Hello,

We build training benches for technical schools. Each bench has a light milling slide and a heavier turntable. We need a set of two AC servo motors and one driver that runs either motor. They never run together; the student moves the plugs. We expect to take 3,000 sets a year.

The slide needs 750 W: 2.39 N m at 3,000 rpm, 7.1 N m peak, with 390 N sideways on the shaft 21.5 mm from the mounting face. The turntable needs 1 kW: 5 N m at 2,000 rpm, 12.5 N m peak, with 900 N at 30 mm. Bearings should last 10,000 hours at these loads.

The machines are fixed. The slide has an 80 mm pilot recess, four M6 bolts on a 100 mm circle, and a hub for a 16 mm shaft with a 5 mm key, ending 38 mm from the face. The turntable has 110 mm, four M8 on 145 mm, and a 22 mm shaft with a 6 mm key, ending at 55 mm. Behind the face there are 185 and 230 mm. Motors may rise 75 mm above the shaft's centre, without plugs.

Slow cuts must be smooth: cogging within 1% of rated torque, and position read to 0.05 degree. Coolant splashes the motors, so IP65, and IP54 at the shaft. No axis hangs, so nothing needs holding with the power off.

The driver runs on three-phase 220 V in a cabinet at 40 °C. Its bay is 85 mm wide, set by the terminal rail beside it, 225 high and 165 deep without plugs. A 30 mm gap to its right stays free for air. Students must be able to read its state and jog a motor without a laptop. Our stop circuit must block the motor without relying on software.

One person carries the set, so 15 kg at most.

A small motor builder will make it. They wind with a needle machine, assemble by hand, and have only one low-voltage supply on the test bench.

Regards

## Design

**What the two shafts and the bay demand**

The worst motor case is the turntable: 900 N at 30 mm, with 12.5 N m peaks. The worst driver case is the same motor at its rating in 40 °C air. The mounting faces are fixed, so the motors get separate frames, 90 and 123 mm square. Everything behind the rear shields can be common.

**1. Ten poles on twelve teeth, for smooth slow cuts**

Eight poles on twelve slots would cog 24 times a turn, in large steps. Ten poles cog 60 times, in much smaller ones. The magnets are also crowned (R15 and R20), so the air gap widens toward each pole's edges. I estimate cogging at about 0.7% of rated torque on both motors, still to be tested.

The small stator is 80 mm outside, 46 in the bore and 50 long; the large one is 110, 62 and 70. Rated torque asks for a shear stress in the gap, T / (2πr²L), of 15 kPa in the small motor and 12 kPa in the large. That is modest for a motor without a fan. The gap is 0.5 mm over a 0.3 mm glass band, which holds the magnets.

The needle sets the slot mouths, 2.6 and 3.2 mm, and the same lane stays open between neighbouring coils. A fuller slot would leave the needle no path.

**2. An aluminium barrel that grips the stator**

Iron housings would add about 2.5 kg and push the set past 15 kg. I use extruded 6063-T6, with ribs that add cooling surface. The stator is shrunk in, with no set screw. Aluminium outgrows steel by about 0.0009 mm/K on 80 mm, so the 0.12 mm interference lasts to about 150 °C; the large motor's 0.17 mm does the same. At 100 °C, 0.048 mm is left. With a 3 mm wall that gives 3 MPa, which at a friction of 0.1 holds about 150 N m against 7.1 N m.

The small motor's four M5 x 110 screws run from flange to rear shield. The large housing is tapped at both ends for M6.

**3. Shafts and bearings sized by the side load**

The turntable's front bearing sits 44.5 mm behind the load, and the bearings are 135.6 mm apart. It carries 900 x 180.1 / 135.6 = 1,195 N. A 6205 (14 kN) then lasts (14 / 1.195)³ million turns, or 13,400 hours at 2,000 rpm. The slide's 6204 carries 536 N and lasts far longer.

Bending at the large front bearing is 900 x 44.5 / 1,534 mm³ = 26 MPa. The circlip groove beside it sees 900 x 37 / 1,340 mm³ = 25 MPa; a notch factor of 3 makes that 75 MPa, against a fatigue strength of about 250 MPa for C45. Peak torque presses the small key's hub side with 888 N on 20 x 2 mm, or 22 MPa.

The front bearing is clamped in the flange by an inner plate, and a circlip holds its inner ring. The rear bearing floats against a wave spring, so the shaft can grow with heat.

**4. Keeping coolant out**

The lip seal sits in a screwed cap with an O-ring. The cap's screw holes are blind, so no leak path bypasses that ring. Both housing joints have O-rings. The rear cover's bosses land on the shield's pilot, which fixes the squeeze of its 1 mm gasket at 24%.

**5. One rear end for both motors**

One cover, encoder and socket pair serve both motors, so one casting die makes 6,000 covers a year. A cover the size of the large frame would need a second die. The large shield has a raised seat to take the 90 mm cover.

The encoder's 2,500 lines give 10,000 counts a turn, or 0.036 degree. Phase leads pass a grommet to a keyed plug, and the encoder lead has its own plug. The cover therefore comes off without unsoldering. No axis hangs, so the motors have no holding brake.

**6. Heat leaves through the driver's right side**

A sink on the back would be about 79 x 183 mm; on the side it is 139 x 183. The side sink is also the chassis. The inverter module and rectifier sit on two milled seats, and the power board lies over them.

I estimate 33 W of loss at rated load. In still air, 15.5 mm fins give 0.074 m² x 3.6 + 0.025 m² x 14 = 0.62 W/K, or 93 °C. The drive stops itself at 90 °C. Fins filling the 85 mm bay would still reach about 87 °C and leave only about 2 W for braking heat. So a 60 mm fan is sunk into the fins behind the two hot parts. I estimate 1.0 K/W with it, or 73 °C on average. The price is a moving part; if it fails, the thermistor stops the drive.

**7. Current, voltage and the stop circuit**

The 220 V supply gives a 310 V bus. The large motor's estimated peak of 10.75 A rms is 15.2 A at the crest, under the module's 18 A. That rating is for a cool case, so the module's junction temperature at peak current on a 90 °C sink must be worked out before release, and the peaks are still to be tested. At rated speed both motors generate an estimated 170 V or less, against 310 / √2 = 219 V available.

The enable input blocks the gate signals in hardware. Six digits, three lamps and five keys cover reading and jogging. The 15 V gate rail also feeds the logic, so the maker's one bench supply can wake both.

**Making it at 3,000 sets a year**

- Flanges and rear shields: gravity-cast A356 with drafted cores, turned at seats and joints.
- Seal caps and rear covers: pressure die-cast A380.
- Housings and heat sink: extruded, sawn and machined.
- Laminations: stamped from 0.5 mm strip, the rotor's from the middle of the stator's.
- Shafts: C45, turned, with ground bearing seats.
- End insulators and key caps: moulded. Gaskets and slot wedges: die-cut.
- Driver cover: one 1.2 mm steel blank, laser-cut and folded.
- Bought: bearings, seals, magnets, encoders, sockets, fan and power parts.

**Assembly and service**

1. Stack, insulate, wind, wedge and varnish the stator. Heat the housing to 150 °C and slide the stator to its shoulder.
2. Press balance plates and core on the shaft. Glue and band the magnets, then press on the rear bearing.
3. Press on the flange with its clamped bearing; fit circlip and cap.
4. Insert the rotor, add the rear shield and tighten the tie screws.
5. Fit and phase the encoder, plug in the cover's leads and close it.
6. On the heat sink, mount posts, resistor, fan and thermistor, then the power board and control board. Screw on the rear plate.
7. Mount the window and the display board, with its keys, behind the cover's face. Plug in the display ribbon. Bring the cover in from the left, push it back over the sockets and fit four screws.

**Check against the brief**

- Torque and speed: to be tested. My estimates lie above every rated and peak torque.
- Bearing life: met, 13,400 hours against 10,000 at the worst bearing, for side load alone.
- Machine faces and shafts: met, with pilots of 80 and 110 mm, holes of 6.6 and 9 mm on 100 and 145 mm circles, and 16 and 22 mm shafts with 5 and 6 mm keys, ending at 38 and 55 mm. On the small motor the rear shield overhangs the M6 bolts, so they need a short key from the side, and 12 mm washers don't fit; small-series 11 mm ones do.
- Length behind the face: met, 165.4 and 208.4 mm of 185 and 230.
- Height above the shaft: met, 66 mm of 75 without plugs.
- Cogging: to be tested. Position: met in resolution, 0.036 degree against 0.05; accuracy to be tested.
- IP65 and IP54: to be tested.
- Driver's bay: met, 81.9 wide over the fan's screws, 202 high and 147 deep, in 85 x 225 x 165 mm. The fan needs 25 mm of the free gap.
- 40 °C cabinet: to be tested. About 8 W of mean braking heat is allowed for; more needs an outside resistor.
- Reading, jogging and running either motor: to be tested once firmware is written. The encoders are alike, so how the driver tells the motors apart must be worked out too: the large motor's 4.3 A would double the heat in the small one's 3 A winding.
- Stop circuit: to be tested.
- Mass: 12.65 kg by estimate, to be weighed.

Besides the open points above, three weak spots remain. The maker's bench can't prove mains, bus or motor current. Every set must therefore pass an earth, insulation and mains load test before it ships, at a test house or on a second bench; the cost has to be worked out. The mains fuses break 1,500 A, so a stiffer supply needs branch fuses in the cabinet, ahead of all mains terminals. Their type and rating must be worked out before release and stated on the driver and in its instructions. The 15 V converter is nearly full, at an estimated 0.63 of 0.67 A. Before release, its load must be measured and compared with what it can give in the warm air inside the driver. The model doesn't yet show the branch fuses or their rating on the driver, and it still has the nearly full 15 V converter.

design.py (build123d, millimetres) builds the pieces and their assembly, and ends with product, the parts list, where each made piece names the folder of its shop programs. Its other words: bodies: what moves as one, the first standing still; joins: how the copies of a body hold; joints: a tree, each at 0 in the pose drawn; stops: copies that meet at the end of a range; cables: drawn only; order: each copy with the way it comes from, and how far; show: about six seconds of the product at work; yearly: how many are made in a year; spec: the ratings, loads, sizes and flows of such a product; drives: what moves each axis. Part 1 of 3:

FILE: design.py
"""AC servo set: a 750 W and a 1 kW square-flange motor, and their single-axis driver."""

import math
from functools import cache
from types import SimpleNamespace

from build123d import *


# ---- Motors: z along the shaft from the mounting face, y up ----
STOCK, SKIM = 1, 0.5  # machining stock on the gravity castings and on the pressure castings
DRAFT, CORE_DRAFT = 1.5, 3
LEAD_IN = 0.5
SLIP, PRESS = 0.06, 0.05  # play of pilots; interference of the rotor
JOURNAL, KEY_FIT = 0.007, 0.025  # bearing seats, k5; keyways, P9
SPIGOT, SPIGOT_WALL, HUB_WALL, WEB, RIB, BOSS_W = 5, 4, 4, 4, 3, 8
BORE_STEP = 0.5  # shoulder behind the stator
O_CORD, O_DEPTH, O_WIDTH, O_LAND = 1.5, 1.2, 2.1, 1.2
CAP_FLOOR, CAP_SUNK, CAP_GAP = -1.5, 0.5, 0.6
SEAL_W, SEAL_WALL, CAP_END = 5, 5, CAP_FLOOR - SPIGOT
BEARING_Z, CLAMP_GAP, CLAMP_T, CLAMP_REACH, CLAMP_RIM = -7, 0.2, 4, 2.5, 4.5
CLIP_T, CLIP_GROOVE = 1.2, 1.3  # DIN 471
COLLAR_Z, CENTRE_D = 5, 5
WAVE_H = 1.5  # fitted height of the wave spring
SLOTS, POLES, LAMINATION, SLOT_R = 12, 10, 0.5, 0.6  # with crowned magnets, cogging is under 1% of the rated torque
PHASE_TEETH = ((2, 1, 7, 8), (4, 3, 9, 10), (5, 6, 11, 12))  # from lead to star point; so run, coils 1, 4, 5, 8, 9 and 12 go clockwise round their teeth and the others anticlockwise
AIR_GAP, BAND, BALANCE_T = 0.5, 0.3, 3
LINER, WEDGE, WEDGE_PLAY, INSULATOR = 0.25, 0.5, 0.3, 2.5  # the insulators, and the wedge's lap on the liner's lips, give 2.5 of creepage
GUARD_T, NOTCH_W, NOTCH_DEPTH = 1.4, 3, 1  # the notch clocks the sheets on the stacking fixture
COVER_W, COVER_D, COVER_L, COVER_SKIRT, COVER_BACK_D, COVER_WALL, COVER_DRAFT = 90, 107, 45, 36.5, 82, 3.2, 1
COVER_SCREW_R, COVER_BOSS, COVER_POCKET, COVER_SEAT = 45.5, 14, 8, 5
COVER_PILOT_D, COVER_PILOT_H, COVER_PILOT_WALL = 80, 2.5, 4
COVER_GASKET, SOCKET_GASKET, SQUEEZED = 1, 1, 0.76  # gaskets, and the share of their thickness left when fitted
SOCKET_X, SOCKET_Z, SOCKET_TOP, SOCKET_FLANGE, SOCKET_FLANGE_T, SOCKET_PITCH, SOCKET_HOLE = 16, -19.5, 66, 30, 2, 23, 19
SOCKET_WALL, SOCKET_TAIL, SOCKET_CUP, POLE_PITCH = 4.5, 5.5, 3, 6
PAD_W, PAD_L = 63, 35.5
ENCODER_D, ENCODER_L, ENCODER_GAP, ENCODER_HUB, WING_R, WING_T = 48, 24, 4, 14, 32, 0.4
STUB_D, STUB_L, NECK_D, HUB_Z = 8, 17, 12, -2  # shaft end under the encoder
HUB_GRIP, HUB_FLATS, WING_W, WING_TRIM = 4, 12, 20, 10  # for phasing: spanner flats on the hub, and slots in the wings, degrees each way
ENCODER_PORT, ENCODER_PLUG, ENCODER_PLUG_IN = (0, -18), (20, 7, 3), 4  # mouth of the encoder's header, its plug, and how far this goes in
PHASE_AT, PHASE_FOOT, PHASE_BLOCK, PHASE_PLUG, PHASE_PITCH = (-14, -29.5), (4, 1.2), (15, 8.6, 11.3), (16, 7, 7), 3  # the winding's connector, by its screw
LEAD_ANGLE, LEAD_HOLE, LEAD_SPOT, EARTH_R, EARTH_ANGLE = 115, 8, 13, 31.5, 70
KEY_ANGLE = -25
BEARINGS = {"6202": (15, 35, 11, 21.4), "6204": (20, 47, 14, 28.6), "6205": (25, 52, 15, 33.6)}  # bore, outside, width, inner ring
BALL_R, RACE_DEPTH = 3, 0.8
CLEARANCE = {3: 3.4, 4: 4.5, 5: 5.5, 6: 6.6}  # ISO 273, medium
PITCH = {2.5: 0.45, 3: 0.5, 4: 0.7, 5: 0.8, 6: 1}
COVER_STOP = COVER_PILOT_H - COVER_GASKET * SQUEEZED  # the bosses land across the pilot's end, which sets the squeeze
SOCKET_Y = COVER_W / 2 + SOCKET_GASKET * SQUEEZED
HALF_SLOT = math.radians(180 / SLOTS)


def frame(**sizes):
    """One motor's sizes, with the stations along its shaft that follow from them."""
    m = SimpleNamespace(**sizes)
    m.front_bore, m.front_d, m.front_w, _ = BEARINGS[m.front_bearing]
    m.rear_bore, m.rear_d, m.rear_w, _ = BEARINGS[m.rear_bearing]
    m.cap_boss = m.front_d - 6
    m.cap_z = m.pilot_h - (CAP_SUNK if m.cap_ring else 0)
    m.clamp_z = BEARING_Z - m.front_w
    m.clamp_screw_r = m.front_d / 2 + HUB_WALL + CLAMP_REACH
    m.stack_end = m.stack_z - m.stack
    m.stack_mid = m.stack_z - m.stack / 2
    m.sheets = round(m.stack / LAMINATION)
    m.magnet_r = m.stator_bore / 2 - AIR_GAP - BAND
    m.shield_z = -m.flange_t - m.housing_l
    m.cover_z = m.back_z - COVER_GASKET * SQUEEZED
    m.rear_z = m.back_z + WEB + WAVE_H
    m.stub_z = m.back_z + HUB_Z
    m.rear_spigot = m.stator_d - 2 * BORE_STEP
    m.key_z = (m.tip + COLLAR_Z) / 2
    m.place = Location((*m.at, m.width / 2), (0, 0, m.yaw)) * Plane.YZ.location
    return m


SMALL = frame(
    name="Small", number=1, at=(13.2, -137), yaw=4,
    width=90, corner=7.5, flange_t=16, housing_l=91, shield_l=12.6, back_z=-119.6,
    bolt_circle=100, bolt_hole=6.6, pilot_d=80, pilot_h=3, cap_d=78, cap_ring=None,  # IEC 60072 FF100 face
    shaft_d=16, tip=38, end_thread=5, cap_screw_r=28.5, cap_screw_angle=60,
    tie=(39.7, 24.6), tie_d=5, tie_pocket=10, tie_mouth=5, tie_depth=5.2, tie_l=110, rear_tie_l=None,
    notch=29.5, notch_r=3, edge_r=0.6, panel=16.2, groove_at=18.5, groove_pitch=2.9, groove_w=1.4, groove_h=1, flutes=(35.5, 38.2, 40.9),
    key_w=5, key_l=25, key_depth=3, clip_d=19, front_bearing="6204", rear_bearing="6202", lead_r=28.5,
    stator_d=80, stator_bore=46, stack=50, stack_z=-38, tooth=6, slot_in=25, slot_out=35.8, guard=8.5,
    mouth=2.6, shrink=0.12,  # the winding needle's lane; the stator's interference, which lasts to 150 C
    core_seat=24, core_collar=27, rear_shoulder=20, core_flat=18.7, magnet_w=11, crown_r=15,
    turns=50, wire=0.63, coil_grams=19, rated=2.39, peak=7.1, rpm=3000, amps=3, radial=390)
LARGE = frame(
    name="Large", number=2, at=(0, 0), yaw=0,
    width=123, corner=7, flange_t=15.5, housing_l=124.5, shield_l=19.5, back_z=-162.6,
    bolt_circle=145, bolt_hole=9, pilot_d=110, pilot_h=3.5, cap_d=102, cap_ring=(35, 40, 1.5),  # face of the 130 servo frame
    shaft_d=22, tip=55, end_thread=None, cap_screw_r=30, cap_screw_angle=0,
    tie=(53.5, 34.5), tie_d=6, tie_pocket=12, tie_mouth=12, tie_depth=7, tie_l=20, rear_tie_l=25,
    notch=40.5, notch_r=5, edge_r=1.5, panel=15.5, groove_at=19.2, groove_pitch=5.1, groove_w=3, groove_h=3, flutes=(48.5, 51.5),
    key_w=6, key_l=40, key_depth=3.5, clip_d=23.9, front_bearing="6205", rear_bearing="6204", lead_r=35,
    stator_d=110, stator_bore=62, stack=70, stack_z=-42, tooth=8, slot_in=33, slot_out=49, guard=11.5,
    mouth=3.2, shrink=0.17,
    core_seat=30, core_collar=33, rear_shoulder=26, core_flat=26.2, magnet_w=16, crown_r=20,
    turns=38, wire=0.9, coil_grams=40, rated=5, peak=12.5, rpm=2000, amps=4.3, radial=900)
FLUTE_W, FLUTE_H, PROFILE_R, SHIELD_BEVEL = 1.4, 0.6, 0.4, 1
REAR_TIE_DEPTH, REAR_TIE_POCKET, REAR_TIE_MOUTH = 6, 13, (3, 5)

# ---- Driver: x to the right, y to the back, z up, from its lower left front corner ----
DRIVER = Location((13.5, 88.7, 0), (0, 0, 30))
CASE_W, CASE_H, CASE_D, SHEET, BEND_R, SEAM = 79, 185, 140, 1.2, 1.2, 0.3
HOOD_W, FLOOR_W = 63.5, 66
CORNER_RELIEF = 2.6  # where two folds of the cover meet
VENT_X, VENT_Y, VENT_L, VENT_W, VENT_PITCH, VENTS = 32, 24, 36, 3, 8.1, 14
FAN_AT, FAN_PITCH, FAN_HOLE = (30.5, 72.5), 50, 3.2  # spare holes for a 60 mm fan
HOOD_SCREW_X, HOOD_SCREW_Y = 60, (12, 133)
SINK_X, SINK_BOSS, SINK_FOOT, FIN_T, FIN_TIP, FIN_PITCH, FINS = 59.5, 6.4, 6, 2.6, 1.8, 8.3, 12
FRONT_FIN = 2.2  # parallel, since the cover's face lies against it
FIN_GAPS = [SHEET + (FIN_T + FIN_PITCH) / 2 + k * FIN_PITCH for k in range(FINS - 1)]
PLATE_T, PLATE_H, PLATE_W, EAR_SLOT, EAR_PITCH, EAR_DEPTH, PLATE_NICK = 2, 202, 77, 7, 55, 9.5, (4, 2)
PLATE_SCREWS, PLATE_HOLE = [(70, 20), (70, 92.5), (70, 165)], 5.8
KEYHOLES, KEYHOLE_D, KEYHOLE_W, KEYHOLE_RISE = [(CASE_W / 2, 20), (CASE_W / 2, 152)], 11, 5.5, 9  # for M5 pan or socket heads
WINDOW_AT, WINDOW_W, WINDOW_H, WINDOW_LAP, WINDOW_T = (32.3, 164.3), 52, 15, (1, 2), 0.5
DIGIT_AT, DIGIT_PITCH, DIGITS, DISPLAY_H = (35.5, 163.8), 7.5, 6, 7.2
LAMP_X, LAMP_PITCH, LAMP_LEADS = 9, 5, 2.54
KEY_X, KEY_PITCH, KEY_Z, KEY_D, KEY_GAP, KEYS = 11.2, 10.3, 150.5, 5.8, 0.4, 5
SWITCH_H, PLUNGER_D, PLUNGER_H, PLUNGER_COLLAR, KEY_TRAVEL = 3.4, 3.5, 7, (2, 2.8), 0.3
PORT_X, DIN_CUT_X, MDR_CUT_X, PORT_Z, PORT_STEP_Z, PORT_TOP = 7, 24.2, 22, 3.2, 91, 121.5
TERMINAL_CUT_X, TERMINAL_TOP = (40.7, 53), 128.3
DIN_Z, DIN_W, DIN_H, DIN_L = (99.2, 113.8), 14, 13, 13
MDR = {50: (65.8, 46.48), 20: (22.8, 27.43)}  # half-pitch ribbon sockets by poles: height, screw spacing
MDR_H, MDR_L = 9, 12
PIN_ROW, MDR_LEG_Y, MDR_LEG = 4, 6, 2.6  # the sockets' legs in the board
TERMINALS, TERMINAL_PITCH, TERMINAL_EAR, TERMINAL_H, TERMINAL_L = {5: 103.2, 3: 61.9, 4: 24.4}, 7.62, 6.1, 8.6, 12
PROUD = 1  # the sockets stand out of the face
STANDOFF_D, STANDOFF_FLANGE, STANDOFF_FLANGE_T = 5, 6.5, 0.8  # weld stud ISO 13918 IT
BOARD_T, BOARD_HOLE, SHORT_POST, LONG_POST, DISPLAY_POST = 1.6, 3.2, 8, 40, 8
BOARD_FRONT, BOARD_LOW, POWER_BACK, POWER_TOP, POWER_NOTCH, CONTROL_BACK, CONTROL_TOP = 2, 3, 137, 182, (24, 132), 112, 134
LOW_POSTS, TOP_POSTS = [(FIN_GAPS[2], 49), (FIN_GAPS[2], 127), (106, 8), (106, 100)], [(FIN_GAPS[3], 176), (124, 176)]  # y, z
DISPLAY_X, DISPLAY_Z, DISPLAY_POSTS = (4, 56.2), (136, 182), [(12, 140.5), (50, 140.5), (12, 177.5), (50, 177.5)]
MODULE_AT, MODULE_SIZE, MODULE_SCREWS, MODULE_ROWS, DRIVER_HOLE = (FIN_GAPS[7], 32), (22, 44.4, 5.4), 39.3, 25.2, 6.5  # SDIP-25L, by the middle of its screws
MODULE_OFFSET, MODULE_SEAT, SEAT_R, PASTE_T = 0.85, (30, 52, 0.3), 6, 0.1  # its body lies off the screws' line, on a milled seat
MODULE_POWER_PINS = [side * z for side in (-1, 1) for z in (6.5, 11.2, 15.9, 20.6)] + [0]
MODULE_SIGNAL_PINS = [20.85 - 2.35 * k - 1.25 * sum(k >= wide for wide in (2, 5, 7, 10, 12)) for k in range(16)]
BRIDGE_AT, BRIDGE_SIZE, BRIDGE_HOLE, BRIDGE_OFFSET, BRIDGE_PITCH = (FIN_GAPS[7], 85), (25, 35, 5.5), 4.2, 3.2, 7.5  # GUFP, by its screw
BRIDGE_REACH, BRIDGE_LEAD_H, BRIDGE_SEAT, BRIDGE_ACCESS = 20.2, 4, (33, 43), 8  # its bent leads, its seat at the module's level, and the board's hole for the screw's head
BRIDGE_PINS, BRIDGE_PIN_HOLE = [(-BRIDGE_REACH, k * BRIDGE_PITCH) for k in (2, 1, 0, -1, -2)], 1.5  # plus, three lines, minus
SUPPLY_PINS, CAPACITOR_PINS, RESISTOR_PINS = [(-1.5, 19.25), (9.25, 19.25), (9.25, -19.25), (1.25, -19.25)], [(0, -5), (0, 5)], [(-3.96, 0), (3.96, 0)]
CAPACITORS, CAPACITOR_D, CAPACITOR_H = [(55, 153), (88, 153)], 30, 30
SUPPLY_AT, SUPPLY_SIZE, CONVERTER_AT, CONVERTER_SIZE = (89, 108), (25.4, 45.7, 21.5), (124, 103), (20.3, 31.8, 12)
RELAY_AT, RELAY_SIZE = (63.5, 100), (19, 15.2, 15.5)
RESISTOR_AT, RESISTOR_SIZE, RESISTOR_SCREWS, RESISTOR_HOLE = (114, 80), (30, 80, 12), 90, (114, 142)
POWER_LINK, CONTROL_LINK, CONTROL_PLUG, DISPLAY_PLUG, RESISTOR_PLUG = (129, 30), (98, 36), (60, 126), (31, 141), (114, 158)
PLUG_HOLE, RESISTOR_NOTCH = 16, (110, 8)  # the resistor's plug passes the heat sink, and its leads slip into the board's edge
SENSOR_AT, SENSOR_T, SENSOR_D, SENSOR_L, SENSOR_PLUG, SENSOR_NOTCH = (FIN_GAPS[10], 45), 0.8, 4, 13, (126, 64), (132, 5)
SINK_FAN, FAN_W, FAN_T, FAN_THROAT, FAN_HUB = (FIN_GAPS[7], 60), 60, 10, 57.5, 26  # 60 mm fan frame, sunk into the fins behind module and bridge
FAN_STUB, FAN_PLAY, FAN_GUARD_T = 5, 0.4, 1  # what is left of the fins under it, its play in their pocket, and its finger guard
FAN_LEAD_HOLE, FAN_PLUG = (102, 23), (116.5, 83)  # its leads pass the heat sink to the logic side of the power board
BUSH_AT, BUSH_D, BUSH_HOLE, BUSH_HEAD, BUSH_HEAD_T, BUSH_EDGE = (FIN_GAPS[2], 39), 7, 7.2, 9, 1.2, 0.3  # earths terminal FG, metal on metal
HEADER_H, PLUG_W, PLUG_H, POWER_CORES, DISPLAY_CORES = 9, 6.4, 13, 24, 12
MODULE_DROP = SHORT_POST + MODULE_SEAT[2] - PASTE_T
POWER_X = SINK_X - SHORT_POST
CONTROL_X = POWER_X - 2 * BOARD_T - LONG_POST
DISPLAY_Y = SHEET + DISPLAY_POST + BOARD_T
ON_POWER = Plane((POWER_X, 0, 0), x_dir=(0, -1, 0), z_dir=(-1, 0, 0))  # the boards' undersides
ON_CONTROL = Plane.YZ.offset(CONTROL_X)
ON_DISPLAY = Plane.XZ.offset(-DISPLAY_Y)


# ---- Sketch helpers ----
def polar(r, angle):
    return r * math.cos(math.radians(angle)), r * math.sin(math.radians(angle))


def spun(points, angle):
    """Points (x, y, corner radius) turned about the origin."""
    c, s = polar(1, angle)
    return [(x * c - y * s, x * s + y * c, *rest) for x, y, *rest in points]


def around(points, count, start=0):
    return [p for k in range(count) for p in spun(points, start + 360 * k / count)]


def lean(height, angle=CORE_DRAFT):
    return abs(height) * math.tan(math.radians(angle))


def outline(points, plane=Plane.XY):
    """A sketch through points (x, y), rounded where a third number gives a radius."""
    with BuildSketch(plane) as sketch:
        Polygon(*[p[:2] for p in points], align=None)
        for radius in sorted({p[2] for p in points if len(p) > 2}):
            corners = [p[:2] for p in points if p[2:] == (radius,)]
            fillet([v for v in sketch.vertices() if any(math.dist((v.X, v.Y), c) < 1e-4 for c in corners)], radius)
    return sketch.sketch


def section(points):
    """A half section (radius, z) to revolve."""
    return outline(points, Plane.XZ)


def band(r0, r1, z0, z1):
    return section([(r0, z0), (r1, z0), (r1, z1), (r0, z1)])


def rib(width, root, top, radius, angle):
    """The drafted section of a radial rib, where it starts."""
    foot = width / 2 + lean(root - top)
    return outline([(-foot, root), (foot, root), (width / 2, top), (-width / 2, top)], Plane.YZ.rotated((0, 0, angle)).offset(radius))


def ties(m):
    return around([m.tie], 4)


def bolts(m):
    return around([(m.bolt_circle / 2, 0)], 4, 45)


def cap_screws(m):
    return around([(m.cap_screw_r, 0)], 3, m.cap_screw_angle)


def clamp_screws(m):
    return around([(m.clamp_screw_r, 0)], 3, m.cap_screw_angle + 60)


BASE = (Align.CENTER, Align.CENTER, Align.MIN)
HANGING = (Align.CENTER, Align.CENTER, Align.MAX)
COVER_SCREWS = around([(COVER_SCREW_R, 0)], 4, 45)
WING_SCREWS = around([(WING_R, 0)], 2)
EARTH_SCREW = polar(EARTH_R, EARTH_ANGLE)
FLANGE_HOLES = around([(SOCKET_PITCH / 2, SOCKET_PITCH / 2)], 4)
SOCKET_SCREWS = [(side * SOCKET_X + x, SOCKET_Z + z) for side in (-1, 1) for x, z in FLANGE_HOLES]
POWER_POLES = around([(POLE_PITCH / 2, POLE_PITCH / 2)], 4)


# ---- Motor frame ----
def spigot(d, z, way):
    """A spigot's side from its shoulder at z to its end, with the O-ring groove."""
    r = (d - SLIP) / 2
    steps = [(r, 0), (r, O_LAND), (d / 2 - O_DEPTH, O_LAND), (d / 2 - O_DEPTH, O_LAND + O_WIDTH), (r, O_LAND + O_WIDTH), (r, SPIGOT - LEAD_IN), (r - LEAD_IN, SPIGOT)]
    return [(x, z + way * h) for x, h in steps]


def boss_z(m):
    return 1 - m.flange_t - SPIGOT


def casting_of_flange(m):
    back, nose, end, hub_end = -m.flange_t - STOCK, m.pilot_h + STOCK, -m.flange_t - SPIGOT - STOCK, m.clamp_z + CLAMP_GAP - STOCK
    floor, hub, ring = CAP_FLOOR - WEB, m.front_d / 2 + HUB_WALL, m.stator_d / 2 - SPIGOT_WALL
    with BuildPart() as casting:
        with BuildSketch(Plane.XY.offset(STOCK)):
            RectangleRounded(m.width, m.width, m.corner)
        extrude(amount=back - STOCK, taper=DRAFT)
        pilot, plug = m.pilot_d / 2 + STOCK, m.stator_d / 2 + STOCK
        revolve(section([(0, nose), (pilot, nose), (pilot + lean(nose), 0), (plug + lean(SPIGOT), back), (plug, end), (0, end)]), Axis.Z)
        # Cored between hub and spigot, with six ribs that are the screws' bosses
        revolve(section([(0, end), (0, floor), (ring - lean(end - floor), floor, 1.5), (ring, end)]), Axis.Z, mode=Mode.SUBTRACT)
        root = hub + lean(hub_end - floor)
        revolve(section([(0, floor + 1), (root + 2, floor + 1), (root + 2, floor), (root, floor, 1.5), (hub, hub_end), (0, hub_end)]), Axis.Z)
        for k in range(6):
            extrude(rib(BOSS_W, floor + 1, boss_z(m), hub - 2, m.cap_screw_angle + 60 * k), ring - hub + 3)
        seat, throat, recess = m.front_d / 2 - STOCK, m.cap_boss / 2 - STOCK, m.cap_d / 2 - STOCK
        revolve(section([(0, nose), (recess, nose), (recess - lean(nose - CAP_FLOOR, 5), CAP_FLOOR + STOCK), (throat - lean(WEB, 6), CAP_FLOOR + STOCK),
                         (throat, BEARING_Z - STOCK), (seat - lean(m.front_w), BEARING_Z - STOCK), (seat, hub_end), (0, hub_end)]), Axis.Z, mode=Mode.SUBTRACT)
    return casting.part


def make_flange(m):
    hub_end, pilot, between = m.clamp_z + CLAMP_GAP, m.pilot_d / 2, m.front_d / 2 + HUB_WALL + 1
    seat, throat = m.front_d / 2, m.cap_boss / 2
    with BuildPart() as flange:
        add(casting_of_flange(m))
        # Turned: face, pilot, spigot, bearing seat and the cap's recess
        revolve(section([(m.cap_d / 2, m.pilot_h), (pilot - LEAD_IN, m.pilot_h), (pilot, m.pilot_h - LEAD_IN), (pilot, 0), (m.width, 0), (m.width, -m.flange_t),
                         *spigot(m.stator_d, -m.flange_t, -1), (between, -m.flange_t - SPIGOT), (between, hub_end), (seat + LEAD_IN, hub_end), (seat, hub_end + LEAD_IN),
                         (seat, BEARING_Z), (throat, BEARING_Z), (throat, CAP_FLOOR - LEAD_IN), (throat + LEAD_IN, CAP_FLOOR), (m.cap_d / 2, CAP_FLOOR)]), Axis.Z, mode=Mode.INTERSECT)
        with BuildSketch():
            with PolarLocations(0, 4), Locations(m.tie):
                Circle(m.tie_pocket / 2)
                Rectangle(m.tie_pocket, m.tie_mouth, align=(Align.MIN, Align.CENTER))
        extrude(amount=-m.tie_depth, mode=Mode.SUBTRACT)
        with Locations(*bolts(m)):
            CounterSinkHole(m.bolt_hole / 2, m.bolt_hole / 2 + LEAD_IN, counter_sink_angle=90)
        with Locations(*ties(m)):
            Hole(CLEARANCE[m.tie_d] / 2)
        # Both sets of holes are blind, so that nothing leads past the cap's O-ring
        with Locations(*[(x, y, CAP_FLOOR) for x, y in cap_screws(m)]):
            add(tapped(4, CAP_THREAD), mode=Mode.SUBTRACT)
        with Locations(*[Location((x, y, boss_z(m)), (180, 0, 0)) for x, y in clamp_screws(m)]):
            add(tapped(4, CLAMP_THREAD), mode=Mode.SUBTRACT)
    return flange.part


def cap_outside(m):
    rim = m.cap_d / 2 - 0.2
    return [*spigot(m.cap_boss, CAP_FLOOR, -1)[::-1], (rim - LEAD_IN, CAP_FLOOR), (rim, CAP_FLOOR + LEAD_IN)]


def cap_face(m):
    """From the rim inward; the small cap is plain and flush with its pilot, the large one has a raised ring."""
    rim = cap_outside(m)[-1][0]
    if not m.cap_ring:
        return [(rim, m.cap_z)]
    inner, outer, step = m.cap_ring
    return [(rim, m.pilot_h - step), (outer + LEAD_IN, m.pilot_h - step), (outer - LEAD_IN, m.pilot_h), (inner + CAP_SUNK, m.pilot_h), (inner, m.cap_z)]


def cap_inside(m):
    seat, bore = m.front_bore / 2 + SEAL_WALL, m.front_bore / 2 + CAP_GAP
    return [(seat + LEAD_IN, CAP_END), (seat, CAP_END + LEAD_IN), (seat, 0), (bore, 0), (bore, m.cap_z)]


def casting_of_cap(m):
    """The face stays as cast; rim, back, boss and both bores carry stock."""
    (rim, edge), *ring = cap_face(m)
    back, end, floor = CAP_FLOOR - SKIM, CAP_END - SKIM, -SKIM
    boss, seat, bore = m.cap_boss / 2 + SKIM, m.front_bore / 2 + SEAL_WALL - SKIM, m.front_bore / 2 + CAP_GAP - SKIM
    with BuildPart() as casting:
        revolve(section([(boss, end), (boss + lean(SPIGOT, DRAFT), back, 1), (rim + SKIM + lean(edge - back, DRAFT), back), (rim + SKIM, edge), *ring,
                         (bore - lean(m.cap_z - floor, 5), m.cap_z), (bore, floor), (seat - lean(end - floor), floor, 0.8), (seat, end)]), Axis.Z)
    return casting.part


def make_seal_cap(m):
    with BuildPart() as cap:
        revolve(section(cap_outside(m) + cap_face(m) + cap_inside(m)[::-1]), Axis.Z)
        with Locations(*[(x, y, m.cap_z) for x, y in cap_screws(m)]):
            CounterSinkHole(CLEARANCE[4] / 2, COUNTERSINK[4] / 2, counter_sink_angle=90)
    return cap.part


def make_clamp_plate(m):
    with BuildPart() as plate:
        with BuildSketch():
            Circle(m.clamp_screw_r + CLAMP_RIM)
            Circle(m.cap_boss / 2, mode=Mode.SUBTRACT)
            with Locations(*clamp_screws(m)):
                Circle(CLEARANCE[4] / 2, mode=Mode.SUBTRACT)
        extrude(amount=CLAMP_T)
    return plate.part


def housing_profile(m):
    """Four ribbed sides with a sunk panel each, and a fluted relief behind each mounting hole."""
    half, floor = m.width / 2, m.width / 2 - m.groove_h
    middles = [side * (m.groove_at + k * m.groove_pitch) for side in (-1, 1) for k in range(4)]
    side = [(half, -m.notch, m.edge_r)]
    for a, b in sorted([(-m.panel, m.panel)] + [(y - m.groove_w / 2, y + m.groove_w / 2) for y in middles]):
        side += [(half, a, PROFILE_R), (floor, a, PROFILE_R), (floor, b, PROFILE_R), (half, b, PROFILE_R)]
    side.append((half, m.notch, m.edge_r))
    for x in m.flutes[::-1]:
        side += [(x + FLUTE_W / 2, m.notch), (x, m.notch - FLUTE_H, PROFILE_R), (x - FLUTE_W / 2, m.notch)]
    return around(side + [(m.notch, m.notch, m.notch_r)], 4)


def housing_bore(m):
    front, rear = m.stator_d / 2, m.rear_spigot / 2
    return [(front + LEAD_IN, -m.flange_t), (front, -m.flange_t - 1), (front, m.stack_end), (rear, m.stack_end), (rear, m.shield_z + 1), (rear + LEAD_IN, m.shield_z)]


def tie_port(m):
    """The small motor's screws pass right through; the large one's are tapped into both ends."""
    return m.tie_d - PITCH[m.tie_d] if m.rear_tie_l else CLEARANCE[m.tie_d]


TIE_THREAD, COVER_THREAD, SOCKET_THREAD, END_THREAD, STUB_THREAD, SINK_THREAD = 14, 8, 6, 12, 9, 8  # tapped depths
CAP_THREAD, CLAMP_THREAD, SHIELD_THREAD, SHORT_RUN_OUT = 9.5, 12.5, 9.3, 1.5
FLAT_HEAD = {3: (5.6, 1.65), 4: (7.5, 2.2)}  # DIN 965: across, high
COUNTERSINK = {d: d + 2 * high for d, (_, high) in FLAT_HEAD.items()}  # takes the head flush


def drilled_depth(d, thread, run_out=2):
    """To the tip of the tap drill; the run-out is in pitches."""
    return round(thread + run_out * PITCH[d] + 0.3 * (d - PITCH[d]), 1)


def tapped(d, thread, run_out=2):
    """A blind tapped hole along -z."""
    core, tip = (d - PITCH[d]) / 2, drilled_depth(d, thread, run_out)
    with BuildPart() as hole:
        revolve(section([(0, 0), (d / 2, 0), (d / 2, -thread), (core, -thread), (core, 0.6 * core - tip), (0, -tip)]), Axis.Z)
    return hole.part


def make_housing(m):
    with BuildPart() as housing:
        extrude(outline(housing_profile(m), Plane.XY.offset(m.shield_z)), m.housing_l)
        revolve(section([(0, -m.flange_t), *housing_bore(m), (0, m.shield_z)]), Axis.Z, mode=Mode.SUBTRACT)
        with Locations(*[(x, y, -m.flange_t) for x, y in ties(m)]):
            Hole(tie_port(m) / 2)
        if m.rear_tie_l:
            with Locations(*[(x, y, z) for x, y in ties(m) for z in (-m.flange_t, m.shield_z)]):
                Cylinder(m.tie_d / 2, 2 * TIE_THREAD, mode=Mode.SUBTRACT)
    return housing.part


def cover_outline(z, inset=0):
    with BuildSketch(Plane.XY.offset(z)) as sketch:
        Rectangle(COVER_W - 2 * inset, COVER_W - 2 * inset)
        Circle(COVER_D / 2 - inset, mode=Mode.INTERSECT)
    return sketch.sketch


def shield_hub_z(m):
    return m.rear_z + m.rear_w + LEAD_IN


def casting_of_shield(m):
    front, end, back, floor, hub_end = m.shield_z + STOCK, m.shield_z + SPIGOT + STOCK, m.back_z - STOCK, m.back_z + WEB, shield_hub_z(m) + STOCK
    hub, ring, plug, half = m.rear_d / 2 + HUB_WALL - SKIM, m.rear_spigot / 2 - SPIGOT_WALL, m.rear_spigot / 2 + STOCK, m.width / 2
    with BuildPart() as casting:
        if m.rear_tie_l:  # it carries on the housing's outline, and has a raised seat for the cover
            cross = around([(half, -m.notch, m.edge_r), (half, m.notch, m.edge_r), (m.notch, m.notch, m.notch_r)], 4)
            extrude(outline(cross, Plane.XY.offset(front)), -m.shield_l - STOCK, taper=DRAFT)
            extrude(cover_outline(m.shield_z - m.shield_l, -0.2), back - m.shield_z + m.shield_l, taper=CORE_DRAFT)
        else:
            extrude(cover_outline(front), back - front, taper=DRAFT)
        revolve(section([(0, front), (plug + lean(SPIGOT), front), (plug, end), (0, end)]), Axis.Z)
        outer, inner, lip = COVER_PILOT_D / 2 + STOCK, COVER_PILOT_D / 2 - COVER_PILOT_WALL - STOCK, back - COVER_PILOT_H
        revolve(section([(inner - 0.3, back), (outer + 0.3, back), (outer, lip), (inner, lip)]), Axis.Z)
        # Cored round the hub, with four ribs that run to the cover's screw bosses
        ledge, flat = m.shield_z - m.shield_l + WEB, COVER_W / 2 - WEB
        slope = [(flat, floor, 1.5), (flat + ledge - floor, ledge, 1.5)] if m.rear_tie_l else []
        revolve(section([(0, end), (0, floor), *slope, (ring - lean(end - ledge), ledge, 1.5), (ring, end)]), Axis.Z, mode=Mode.SUBTRACT)
        root = hub + lean(hub_end - floor)
        revolve(section([(0, floor - 1), (root + 2, floor - 1), (root + 2, floor), (root, floor, 1.5), (hub, hub_end), (0, hub_end)]), Axis.Z)
        for k in range(4):
            extrude(rib(RIB, floor - 1, floor + 7, hub - 1, 45 + 90 * k), ring - hub + 2)
        if ring > COVER_SCREW_R:
            with BuildSketch(Plane.XY.offset(floor - 0.5)):
                with PolarLocations(COVER_SCREW_R + 2, 4, 45):
                    SlotCenterToCenter(4, 10)
            extrude(amount=9.5, taper=CORE_DRAFT)
        seat, throat = m.rear_d / 2 - STOCK, NECK_D / 2 + 2
        revolve(section([(0, hub_end), (seat, hub_end), (seat - lean(hub_end - floor), floor + STOCK), (throat + lean(WEB, 6), floor + STOCK), (throat, back), (0, back)]),
                Axis.Z, mode=Mode.SUBTRACT)
    return casting.part


def shield_back(m):
    outer, inner, lip = (COVER_PILOT_D - 0.1) / 2, COVER_PILOT_D / 2 - COVER_PILOT_WALL, m.back_z - COVER_PILOT_H
    return [(inner, m.back_z), (inner, lip), (outer - LEAD_IN, lip), (outer, lip + LEAD_IN), (outer, m.back_z)]


def shield_edge(m):
    """The joint face's outer edge; the small shield's round corners stand free of the housing, and are bevelled."""
    if m.rear_tie_l:
        return [(m.width, m.shield_z)]
    return [(COVER_D / 2 + SHIELD_BEVEL, m.shield_z - 2 * SHIELD_BEVEL), (COVER_D / 2 - SHIELD_BEVEL, m.shield_z)]


def make_rear_shield(m):
    seat, hub_end, floor, between = m.rear_d / 2, shield_hub_z(m), m.back_z + WEB, m.rear_d / 2 + HUB_WALL + 1
    with BuildPart() as shield:
        add(casting_of_shield(m))
        # Turned: joint faces, spigot, the cover's pilot and the bearing seat
        revolve(section([(0, m.back_z), *shield_back(m), (m.width, m.back_z), *shield_edge(m), *spigot(m.rear_spigot, m.shield_z, 1), (between, m.shield_z + SPIGOT),
                         (between, hub_end), (seat + LEAD_IN, hub_end), (seat, hub_end - LEAD_IN), (seat, floor), (0, floor)]), Axis.Z, mode=Mode.INTERSECT)
        with Locations((*polar(m.lead_r, LEAD_ANGLE), m.back_z)):
            Cylinder(LEAD_HOLE / 2, WEB + 2, align=BASE, mode=Mode.SUBTRACT)
            Cylinder(LEAD_SPOT / 2, COVER_PILOT_H, align=HANGING, mode=Mode.SUBTRACT)
        for places, d in (([*WING_SCREWS, PHASE_AT], 3), ([EARTH_SCREW], 4)):
            with Locations(*[(x, y, m.back_z) for x, y in places]):
                Cylinder(d / 2, WEB + 2, align=BASE, mode=Mode.SUBTRACT)
        with Locations(*[Location((x, y, m.back_z), (180, 0, 0)) for x, y in COVER_SCREWS]):
            add(tapped(4, COVER_THREAD), mode=Mode.SUBTRACT)
        with Locations(*[(x, y, m.shield_z) for x, y in ties(m)]):
            if m.rear_tie_l:
                Hole(CLEARANCE[m.tie_d] / 2)
            else:  # blind, since they lie inside the cover's gasket
                add(tapped(m.tie_d, SHIELD_THREAD, SHORT_RUN_OUT), mode=Mode.SUBTRACT)
        if m.rear_tie_l:
            with BuildSketch(Plane.XY.offset(m.shield_z - m.shield_l)):
                with PolarLocations(0, 4), Locations(m.tie):
                    Circle(REAR_TIE_POCKET / 2)
                    with Locations((0, -REAR_TIE_MOUTH[0])):
                        Rectangle(REAR_TIE_POCKET, REAR_TIE_MOUTH[1], align=(Align.MIN, Align.CENTER))
            extrude(amount=REAR_TIE_DEPTH, mode=Mode.SUBTRACT)
    return shield.part


def room_of_cover():
    r, back = COVER_D / 2, COVER_BACK_D / 2
    with BuildPart() as room:
        with BuildSketch(Plane.XY.offset(SKIM)) as mouth:
            with Locations((0, (COVER_WALL - SOCKET_WALL) / 2)):
                Rectangle(COVER_W - 2 * COVER_WALL, COVER_W - COVER_WALL - SOCKET_WALL)
            with PolarLocations(COVER_PILOT_D / 2 - COVER_PILOT_WALL + COVER_BOSS, 4, 45):  # the screws' bosses reach in over the pilot
                SlotCenterToCenter(COVER_BOSS, COVER_BOSS, mode=Mode.SUBTRACT)
            fillet(mouth.vertices().sort_by_distance((0, 0, 0))[-8:], 1.8)
        extrude(amount=-COVER_L, taper=DRAFT)
        inner = r - COVER_WALL
        revolve(section([(0, SKIM), (inner, SKIM), (inner - lean(COVER_SKIRT, DRAFT), 1.5 - COVER_SKIRT, 2), (back - 1, COVER_WALL - COVER_L, 6), (0, COVER_WALL - COVER_L)]),
                Axis.Z, mode=Mode.INTERSECT)
    return room.part


def casting_of_cover():
    r, back = COVER_D / 2, COVER_BACK_D / 2
    with BuildPart() as casting:
        with BuildSketch(Plane.XY.offset(SKIM)):
            Rectangle(COVER_W, COVER_W)
        extrude(amount=-COVER_L - SKIM, taper=COVER_DRAFT)
        revolve(section([(0, SKIM), (r, SKIM), (r - lean(COVER_SKIRT, COVER_DRAFT), -COVER_SKIRT, 2), (back, -COVER_L, 8), (0, -COVER_L)]), Axis.Z, mode=Mode.INTERSECT)
        with BuildSketch(Plane.XY.offset(SKIM)):  # the sockets' pad
            with Locations((0, COVER_W / 2 + 1)):
                Rectangle(PAD_W, 5.5, align=(Align.CENTER, Align.MAX))
        extrude(amount=-PAD_L - SKIM, taper=COVER_DRAFT)
        add(room_of_cover(), mode=Mode.SUBTRACT)
        with Locations(*[(x, y, -COVER_L) for x, y in COVER_SCREWS]):
            Cone(COVER_POCKET / 2 + lean(COVER_L, DRAFT), COVER_POCKET / 2, COVER_L - COVER_SEAT, align=BASE, mode=Mode.SUBTRACT)
    return casting.part


def make_rear_cover():
    pad = Plane((0, COVER_W / 2, 0), x_dir=(1, 0, 0), z_dir=(0, 1, 0))
    with BuildPart() as cover:
        add(casting_of_cover())
        split(bisect_by=Plane.XY, keep=Keep.BOTTOM)
        split(bisect_by=pad, keep=Keep.BOTTOM)
        pilot, depth = COVER_PILOT_D / 2, COVER_STOP
        revolve(section([(0, 0), (pilot + 0.3, 0), (pilot, -0.3), (pilot, -depth), (0, -depth)]), Axis.Z, mode=Mode.SUBTRACT)
        with Locations(*COVER_SCREWS):
            Hole(CLEARANCE[4] / 2)
        with Locations(pad):
            with Locations((-SOCKET_X, -SOCKET_Z), (SOCKET_X, -SOCKET_Z)):
                Hole(SOCKET_HOLE / 2, SOCKET_WALL + 1.5)
            with Locations(*[(x, -z) for x, z in SOCKET_SCREWS]):
                add(tapped(3, SOCKET_THREAD), mode=Mode.SUBTRACT)
    return cover.part


def make_cover_gasket():
    with BuildPart() as gasket:
        with BuildSketch():
            add(cover_outline(0, 0.4))
            add(cover_outline(0, SOCKET_WALL), mode=Mode.SUBTRACT)
            with Locations(*COVER_SCREWS):
                Circle(COVER_SCREW_R - COVER_PILOT_D / 2 - 0.2)
                Circle(CLEARANCE[4] / 2, mode=Mode.SUBTRACT)
        extrude(amount=COVER_GASKET)
    return gasket.part


def make_socket_gasket():
    with BuildPart() as gasket:
        with BuildSketch():
            RectangleRounded(SOCKET_FLANGE, SOCKET_FLANGE, 3)
            Circle(SOCKET_HOLE / 2, mode=Mode.SUBTRACT)
            with Locations(*FLANGE_HOLES):
                Circle(BOARD_HOLE / 2, mode=Mode.SUBTRACT)
        extrude(amount=SOCKET_GASKET)
    return gasket.part


# ---- Stator ----
def flank(m, x):
    """Half the width of a slot at x from the axis."""
    return x * math.tan(HALF_SLOT) - m.tooth / 2 / math.cos(HALF_SLOT)


def slot_outline(m):
    side = [(m.stator_bore / 2 - 1.5, m.mouth / 2, 0.3), (m.slot_in, m.mouth / 2, 0.3), (m.slot_in, flank(m, m.slot_in), SLOT_R), (m.slot_out, flank(m, m.slot_out), SLOT_R)]
    return [(x, -y, r) for x, y, r in side] + side[::-1]


def stator_face(m, outside, bore):
    with BuildSketch() as sketch:
        Circle(outside / 2)
        Circle(bore / 2, mode=Mode.SUBTRACT)
        with PolarLocations(0, SLOTS, 180 / SLOTS):
            add(outline(slot_outline(m)), mode=Mode.SUBTRACT)
    return sketch.sketch


def stacking_notch(m):
    floor, out, half = m.stator_d / 2 - NOTCH_DEPTH, m.stator_d / 2 + 0.25, NOTCH_W / 2
    return [(floor, -half, 0.3), (out, -half, 0.1), (out, half, 0.1), (floor, half, 0.3)]


def make_stator_lamination(m):
    with BuildPart() as lamination:
        extrude(stator_face(m, m.stator_d + m.shrink, m.stator_bore), LAMINATION)
        extrude(outline(stacking_notch(m)), LAMINATION, mode=Mode.SUBTRACT)
    return lamination.part


def coil_span(m):
    """Where a coil begins and ends along its tooth."""
    c, s = math.cos(HALF_SLOT), math.sin(HALF_SLOT)
    return (m.slot_in + LINER + WEDGE - (m.tooth / 2 + LINER) * s) / c + 0.05, (m.slot_out - LINER) * c + m.mouth / 2 * s - 0.05


def coil_build(m, x):
    """How thick a coil is at x along its tooth: the needle's lane stays as wide as the slot's mouth."""
    return x * math.tan(HALF_SLOT) - m.mouth / 2 / math.cos(HALF_SLOT) - m.tooth / 2 - LINER


def make_end_insulator(m):
    with BuildPart() as insulator:
        extrude(stator_face(m, m.stator_d - 3, m.stator_bore + 0.6), INSULATOR)
        rim = m.slot_out + 1.2
        revolve(section([(rim, INSULATOR), (rim + GUARD_T, INSULATOR), (rim + GUARD_T - 0.12, m.guard), (rim + 0.12, m.guard)]), Axis.Z)
        with BuildSketch(Plane.XY.offset(INSULATOR)):  # a guard on each tooth's tip keeps the coil out of the bore
            with PolarLocations(coil_span(m)[0] - GUARD_T / 2, SLOTS):
                Rectangle(GUARD_T, m.tooth - 0.4)
        extrude(amount=m.guard - 4, taper=1)
    return insulator.part


def liner_side(m, inset):
    """The edge of the liner's lip under the tooth's tip, and its two corners, on its outside (0) or its inside (LINER)."""
    corners = [(x, flank(m, x) - inset / math.cos(HALF_SLOT), SLOT_R - inset) for x in (m.slot_in + inset, m.slot_out - inset)]
    return [(m.slot_in + inset, m.mouth / 2), *corners]


def make_slot_liner(m):
    outer, inner = liner_side(m, 0), liner_side(m, LINER)
    other = [(x, -y, *r) for x, y, *r in outer[::-1] + inner]
    with BuildPart() as liner:
        extrude(outline(outer + other + inner[::-1]), m.stack + 2 * INSULATOR)
    return liner.part


def make_slot_wedge(m):
    with BuildPart() as wedge:
        Box(m.stack + 2 * INSULATOR, 2 * liner_side(m, LINER)[1][1] - WEDGE_PLAY, WEDGE, align=BASE)
    return wedge.part


def make_coil(m):
    wide, long = m.tooth + 2 * LINER, m.stack + 2 * INSULATOR
    with BuildPart() as coil:
        for x in coil_span(m):
            build = coil_build(m, x)
            with BuildSketch(Plane.YZ.offset(x)):
                RectangleRounded(wide + 2 * build, long + 2 * build, build)
        loft(ruled=True)
        Box(m.stator_d, wide, long, mode=Mode.SUBTRACT)
        start, end = coil_span(m)
        first, last, slope = coil_build(m, start) - 0.3, coil_build(m, end) - 0.3, math.tan(HALF_SLOT)
        for corner in ([(start, 0), (start, first), (start - first * slope, first)], [(end, 0), (end + last * slope, 0, 0.3), (end, last)]):
            for side in (-1, 1):  # inside the slots the turns lie against wedge and floor
                extrude(outline([(x, side * (wide / 2 + y), *r) for x, y, *r in corner]), long / 2, both=True)
    return coil.part


# ---- Rotor ----
def shaft_steps(m):
    """Diameter and rear end of each step, from the tip backward."""
    return [(m.shaft_d, COLLAR_Z), (m.front_bore - SLIP, BEARING_Z + CLIP_GROOVE), (m.clip_d, BEARING_Z), (m.front_bore + JOURNAL, m.clamp_z),
            (m.core_collar, m.stack_z + BALANCE_T), (m.core_seat + PRESS, m.stack_end - BALANCE_T - 2), (m.rear_shoulder, m.rear_z + m.rear_w),
            (m.rear_bore + JOURNAL, m.rear_z), (NECK_D, m.stub_z), (STUB_D - 0.01, m.stub_z - STUB_L)]


def shaft_profile(m):
    """The shaft's side from its tip backward, with a lead-in on each step."""
    steps, points, z = shaft_steps(m), [], m.tip
    for k, (d, end) in enumerate(steps):
        before, after = steps[k - 1][0] if k else 0, steps[k + 1][0] if k + 1 < len(steps) else 0
        points += [(d / 2 - LEAD_IN, z), (d / 2, z - LEAD_IN)] if d > before + 2 else [(d / 2, z)]
        points += [(d / 2, end + LEAD_IN), (d / 2 - LEAD_IN, end)] if d > after + 2 else [(d / 2, end)]
        z = end
    return points


def centre_d(m):
    return m.end_thread + 1.5 if m.end_thread else CENTRE_D


def make_shaft(m):
    with BuildPart() as shaft:
        revolve(section([(0, m.tip), *shaft_profile(m), (0, m.stub_z - STUB_L)]), Axis.Z)
        with BuildSketch(Plane.YZ.offset(m.shaft_d / 2 - m.key_depth)):  # DIN 6885 keyway
            with Locations((0, m.key_z)):
                SlotOverall(m.key_l, m.key_w - KEY_FIT, rotation=90)
        extrude(amount=m.key_depth, mode=Mode.SUBTRACT)
        with Locations((0, 0, m.tip)):
            Cone(0, centre_d(m) / 2, lean(centre_d(m) / 2, 60), align=HANGING, mode=Mode.SUBTRACT)
            if m.end_thread:
                add(tapped(m.end_thread, END_THREAD), mode=Mode.SUBTRACT)
        with Locations(Location((0, 0, m.stub_z - STUB_L), (180, 0, 0))):
            Cone(0, CENTRE_D / 2, lean(CENTRE_D / 2, 60), align=HANGING, mode=Mode.SUBTRACT)
            add(tapped(4, STUB_THREAD), mode=Mode.SUBTRACT)
    return shaft.part


def rotor_outline(m):
    """A flat for each magnet, with a ridge between them."""
    edge = m.magnet_w / 2 + 0.1
    return around([(m.core_flat + 0.8, -edge, 0.3), (m.core_flat, -edge), (m.core_flat, edge), (m.core_flat + 0.8, edge, 0.3)], POLES)


def make_rotor_lamination(m):
    with BuildPart() as lamination:
        extrude(outline(rotor_outline(m)), LAMINATION)
        Hole(m.core_seat / 2)
    return lamination.part


def make_balance_plate(m):
    with BuildPart() as plate:
        revolve(band(m.core_seat / 2, m.magnet_r, 0, BALANCE_T), Axis.Z)
        chamfer(plate.edges().filter_by(GeomType.CIRCLE).sort_by(SortBy.RADIUS)[:2], 0.3)
    return plate.part

def make_magnet(m):
    with BuildPart() as magnet:
        with BuildSketch():
            with Locations((m.magnet_r - m.crown_r, 0)):  # the gap widens toward the pole's edges
                Circle(m.crown_r)
            with Locations((m.core_flat, 0)):
                Rectangle(m.magnet_r, m.magnet_w, align=(Align.MIN, Align.CENTER), mode=Mode.INTERSECT)
        extrude(amount=m.stack - 0.2)
    return magnet.part


def make_rotor_band(m):
    with BuildPart() as tape:
        revolve(band(m.magnet_r, m.magnet_r + BAND, -BALANCE_T, m.stack + BALANCE_T), Axis.Z)
    return tape.part


# ---- Standard parts ----
def recess(size, z):
    with BuildSketch(Plane.XY.offset(z)) as cross:
        Rectangle(size, size / 4)
        Rectangle(size / 4, size)
    return cross.sketch


def shank(d, length):
    return [(d / 2, 0.12 * d - length), (0.38 * d, -length), (0, -length)]


@cache
def make_socket_screw(d, length):
    head, key = {4: (7, 3), 5: (8.5, 4), 6: (10, 5)}[d]
    with BuildPart() as screw:
        revolve(section([(0, d), (0.45 * head, d), (head / 2, 0.9 * d), (head / 2, 0), (d / 2, 0), *shank(d, length)]), Axis.Z)
        with BuildSketch(Plane.XY.offset(d)):
            RegularPolygon(key / 2, 6, major_radius=False)
        extrude(amount=-0.55 * d, mode=Mode.SUBTRACT)
    return screw.part


@cache
def make_pan_screw(length, d=3):
    head, high = {3: (5.6, 2.4), 4: (8, 3.1)}[d]
    with BuildPart() as screw:
        revolve(section([(0, high), (head / 2, high, head / 4), (head / 2, 0), (d / 2, 0), *shank(d, length)]), Axis.Z)
        extrude(recess(0.9 * d, high), 1 - high, mode=Mode.SUBTRACT)
    return screw.part


@cache
def make_flat_screw(d, length):
    head, high = FLAT_HEAD[d]
    with BuildPart() as screw:
        revolve(section([(0, 0), (head / 2, 0), (head / 2, (head - d) / 2 - high), (d / 2, -high), *shank(d, length)]), Axis.Z)
        extrude(recess(0.9 * d, 0), -0.35 * d, mode=Mode.SUBTRACT)
    return screw.part


LOCK_WASHER_T = 1.2


def make_lock_washer():
    with BuildPart() as washer:
        revolve(band(4.3 / 2, 8 / 2, 0, LOCK_WASHER_T), Axis.Z)
    return washer.part


def make_inner_ring(name):
    bore, _, width, ring = BEARINGS[name]
    with BuildPart() as inner:
        revolve(band(bore / 2, ring / 2, 0, width), Axis.Z)
        chamfer(inner.edges().filter_by(GeomType.CIRCLE).sort_by(SortBy.RADIUS)[:2], 0.5)
        with Locations((0, 0, width / 2)):  # the raceway
            Torus(ring / 2 + BALL_R - RACE_DEPTH, BALL_R + 0.04, mode=Mode.SUBTRACT)
    return inner.part


def make_outer_ring(name):
    _, outside, width, ring = BEARINGS[name]
    with BuildPart() as outer:
        revolve(band(ring / 2 + 0.3, outside / 2, 0, width), Axis.Z)
        chamfer(outer.edges().filter_by(GeomType.CIRCLE).sort_by(SortBy.RADIUS)[-2:], 0.5)
        with Locations((0, 0, width / 2)):  # the row of balls
            Torus(ring / 2 + BALL_R - RACE_DEPTH, BALL_R)
    return outer.part


def make_o_ring(outside):
    with BuildPart() as ring:
        Torus((outside - O_CORD) / 2, O_CORD / 2)
    return ring.part


def make_lip_seal(m):
    lip, rim = m.front_bore / 2 - 0.15, m.front_bore / 2 + SEAL_WALL + 0.05
    with BuildPart() as seal:
        revolve(section([(rim, -SEAL_W), (rim, -LEAD_IN), (rim - LEAD_IN, 0), (lip + 0.8, 0), (lip, -3.2), (lip + 0.6, -4), (lip + 1.7, -4), (lip + 1.9, -1.3),
                         (rim - 1.3, -1.3), (rim - 1.3, -SEAL_W)]), Axis.Z)
    return seal.part


def make_circlip(m):
    r = m.clip_d / 2
    with BuildPart() as clip:
        with BuildSketch():
            with Locations((-0.5, 0)):
                Circle(r + 2.2)
            with Locations((r + 1.8, 2.4), (r + 1.8, -2.4)):
                Circle(1.9)
                Circle(0.9, mode=Mode.SUBTRACT)
            Circle(r, mode=Mode.SUBTRACT)
            Rectangle(2 * r, 1.4, align=(Align.MIN, Align.CENTER), mode=Mode.SUBTRACT)
        extrude(amount=CLIP_T)
    return clip.part


def make_wave_spring(m):
    with BuildPart() as spring:
        revolve(band(m.rear_d / 2 - 3.5, m.rear_d / 2 - 0.5, 0, WAVE_H), Axis.Z)
    return spring.part


def make_key(m):
    with BuildPart() as key:
        with BuildSketch(Plane.YZ):
            SlotOverall(m.key_l - 0.2, m.key_w, rotation=90)
        extrude(amount=m.key_w)
    return key.part


def make_grommet(hole, slit=0):
    """For a wall of 4; a slit one goes over leads that have their plug on."""
    neck, lip, bore = hole / 2, hole / 2 + 1, 2.5
    with BuildPart() as grommet:
        revolve(section([(bore, -1), (lip, -1, 0.5), (lip, 0), (neck, 0), (neck, WEB), (lip, WEB), (lip, WEB + 1, 0.5), (bore, WEB + 1)]), Axis.Z)
        if slit:
            Box(hole, slit, 3 * WEB, align=(Align.MIN, Align.CENTER, Align.CENTER), mode=Mode.SUBTRACT)
    return grommet.part


LUG_T, LUG_REACH, LUG_H, LUG_TURN = 0.8, 6.5, 6, 100


def make_earth_lug():
    with BuildPart() as lug:
        with BuildSketch():
            Circle(4)
            Rectangle(LUG_REACH, 3, align=(Align.MIN, Align.CENTER))
            Circle(4.3 / 2, mode=Mode.SUBTRACT)
        extrude(amount=-LUG_T)
        with Locations((LUG_REACH, 0)):
            Cylinder(1.8, LUG_H, align=HANGING)
    return lug.part


def make_nameplate():
    with BuildPart() as foil:
        with BuildSketch(Plane.YZ):
            RectangleRounded(26, 50, 2)
        extrude(amount=0.2)
    return foil.part


def make_encoder():
    """Its spring mount stands on the rear shield at z = 0."""
    r, top = ENCODER_D / 2, WING_T - ENCODER_GAP
    wing = [(WING_R + 3.2, 0), (r + 3, 0), (r + 3, top), (r - 6, top), (r - 6, -ENCODER_GAP), (r + 3 + WING_T, -ENCODER_GAP), (r + 3 + WING_T, -WING_T), (WING_R + 3.2, -WING_T)]
    with BuildPart() as encoder:
        back = -ENCODER_GAP - ENCODER_L
        for side in (1, -1):
            extrude(section([(side * x, z) for x, z in wing]), WING_W / 2, both=True)
        Cylinder(WING_R + 3.1, 3 * ENCODER_GAP, mode=Mode.INTERSECT)
        with BuildSketch():
            for angle in (0, 180):
                SlotArc(Edge.make_circle(WING_R, start_angle=angle - WING_TRIM, end_angle=angle + WING_TRIM), BOARD_HOLE)
        extrude(amount=-WING_T, mode=Mode.SUBTRACT)
        revolve(section([(ENCODER_HUB / 2 + 0.05, -ENCODER_GAP), (r, -ENCODER_GAP), (r, back, 2), (ENCODER_HUB / 2 + 0.05, back)]), Axis.Z)
        with Locations((*ENCODER_PORT, ENCODER_PORT_Z)):  # its header
            Box(ENCODER_PLUG[0] + 2, ENCODER_PLUG_IN + 2, 2 * (back - ENCODER_PORT_Z), align=(Align.CENTER, Align.MIN, Align.CENTER))
            add(make_encoder_plug(), mode=Mode.SUBTRACT)
    return encoder.part


ENCODER_PORT_Z = -ENCODER_GAP - ENCODER_L - ENCODER_PLUG[2] / 2 - 0.8
HUB_L = HUB_Z + ENCODER_GAP + ENCODER_L + HUB_GRIP
PHASE_MOUTH = (PHASE_FOOT[0] + PHASE_BLOCK[0], 0, PHASE_BLOCK[1] / 2 - PHASE_BLOCK[2])


def make_encoder_plug():
    wide, long, high = ENCODER_PLUG
    with BuildPart() as plug:
        with Locations((0, ENCODER_PLUG_IN - long / 2, 0)):
            Box(wide, long, high)
            with Locations((0, 0, -high / 2)):  # the latch, which keys it
                Box(5, long, 1.2, align=HANGING)
    return plug.part


def make_encoder_hub():
    bore, hole, floor = STUB_D / 2, CLEARANCE[4] / 2, -STUB_L - 0.5
    with BuildPart() as hub:
        revolve(section([(bore + LEAD_IN, 0), (ENCODER_HUB / 2, 0), (ENCODER_HUB / 2, -HUB_L), (hole, -HUB_L), (hole, floor), (bore, floor), (bore, -LEAD_IN)]), Axis.Z)
        with Locations((0, 0, -HUB_L)), GridLocations(HUB_FLATS + 2, 0, 2, 1):
            Box(2, ENCODER_HUB, HUB_GRIP - 0.5, align=BASE, mode=Mode.SUBTRACT)
    return hub.part


def make_phase_plug():
    with BuildPart() as plug:
        with Locations(PHASE_MOUTH):
            Box(*PHASE_PLUG)
            with Locations((0, 0, -PHASE_PLUG[2] / 2)):  # the latch, which keys it
                Box(10, 3, 2, align=HANGING)
    return plug.part


def make_phase_header():
    """Its foot is screwed to the rear shield at the origin; the leads' crimped contacts click in from that end."""
    reach, thick = PHASE_FOOT
    with BuildPart() as header:
        with BuildSketch():
            SlotCenterPoint((reach, 0), (0, 0), 6)
            Circle(BOARD_HOLE / 2, mode=Mode.SUBTRACT)
        extrude(amount=-thick)
        with Locations((reach, 0)):
            Box(*PHASE_BLOCK, align=(Align.MIN, Align.CENTER, Align.MAX))
        add(make_phase_plug(), mode=Mode.SUBTRACT)
    return header.part


SOCKET_H, INSERT_D, PIN_FLOOR = SOCKET_TOP - SOCKET_Y, 15.5, 9
INSERT_COLLAR = (0, 9.2, 2, 4)  # keeps an insert in its shell


def socket_shell(d, pitch, ridges):
    """A square-flange round socket with its coupling thread; the flange stands on z = 0."""
    r, root = d / 2, d / 2 - 0.5 * pitch
    crests = [p for k in range(ridges) for p in ((root, SOCKET_H - k * pitch), (r, SOCKET_H - (k + 0.4) * pitch), (r, SOCKET_H - (k + 0.6) * pitch))]
    with BuildPart() as shell:
        with BuildSketch():
            RectangleRounded(SOCKET_FLANGE, SOCKET_FLANGE, 3)
            with Locations(*FLANGE_HOLES):
                Circle(BOARD_HOLE / 2, mode=Mode.SUBTRACT)
        extrude(amount=SOCKET_FLANGE_T)
        tail = SOCKET_HOLE / 2 - 0.3
        revolve(section([(0, SOCKET_H), *crests, (root, SOCKET_H - ridges * pitch), (root, 0), (tail, 0), (tail, LEAD_IN - SOCKET_TAIL), (tail - LEAD_IN, -SOCKET_TAIL), (0, -SOCKET_TAIL)]), Axis.Z)
        revolve(band(0, r - 2, PIN_FLOOR, SOCKET_H), Axis.Z, mode=Mode.SUBTRACT)
        revolve(band(*INSERT_COLLAR), Axis.Z, mode=Mode.SUBTRACT)
        with Locations((0, 2.2 - r, PIN_FLOOR)):  # the key
            Box(1.6, 1.6, SOCKET_H - PIN_FLOOR - 1, align=BASE)
    return shell.part


def make_power_socket():
    with BuildPart() as socket:
        add(socket_shell(24, 2, 7))
        Hole(INSERT_D / 2)
    return socket.part


def make_power_insert():
    with BuildPart() as insert:
        revolve(band(0, INSERT_D / 2, -SOCKET_TAIL, SOCKET_H - 0.5), Axis.Z)
        revolve(band(*INSERT_COLLAR), Axis.Z)
        with Locations(*[(x, y, SOCKET_H) for x, y in POWER_POLES]):
            Hole(1.4, 10)
        with Locations(*[(x, y, -SOCKET_TAIL) for x, y in POWER_POLES]):
            Cylinder(1.4, SOCKET_CUP, align=HANGING)
    return insert.part


def make_signal_socket():
    with BuildPart() as socket:
        add(socket_shell(26, 1.25, 11))
        revolve(band(0, INSERT_D / 2 + 0.7, -SOCKET_TAIL, PIN_FLOOR - 1), Axis.Z, mode=Mode.SUBTRACT)
        with Locations(*SIGNAL_PINS):
            Hole(0.55)
    return socket.part


SIGNAL_PINS = around([(7.2, 0)], 10) + around([(3.3, 0)], 5, 18)


def make_signal_insert():
    with BuildPart() as insert:
        revolve(band(0, INSERT_D / 2 + 0.7, -SOCKET_TAIL, PIN_FLOOR - 1), Axis.Z)
        revolve(band(*INSERT_COLLAR), Axis.Z)
        with Locations(*[(x, y, -SOCKET_TAIL - SOCKET_CUP) for x, y in SIGNAL_PINS]):
            Cylinder(0.55, SOCKET_H - 2 + SOCKET_TAIL + SOCKET_CUP, align=BASE)
    return insert.part


# ---- Driver: chassis and sheet metal ----
SINK_L = CASE_H - 2 * SHEET
MAINS_EARTH = (114, 18)  # the supply's earth wire has a screw of its own, on bare metal
SINK_RELIEF = {3: 4.4, 4: 5.6}  # countersinks that clear the flush heads
DISPLAY_RELIEF = (16, 0.7)  # the front rib is milled down beside the display: how wide, and what is left
MODULE_HOLES = [(MODULE_AT[0], MODULE_AT[1] + side * MODULE_SCREWS / 2) for side in (-1, 1)]
RESISTOR_HOLES = [(RESISTOR_AT[0], RESISTOR_AT[1] + side * RESISTOR_SCREWS / 2) for side in (-1, 1)]
FAN_CORNERS, FAN_CORNER_R = around([(FAN_PITCH / 2, FAN_PITCH / 2)], 4), (FAN_W - FAN_PITCH) / 2
FAN_SCREWS = [(SINK_FAN[0] + y, SINK_FAN[1] + z) for y, z in FAN_CORNERS]
SINK_TAPS = LOW_POSTS + TOP_POSTS + MODULE_HOLES + RESISTOR_HOLES + [SENSOR_AT] + FAN_SCREWS
HEAVY_TAPS = [MAINS_EARTH, BUSH_AT, BRIDGE_AT]
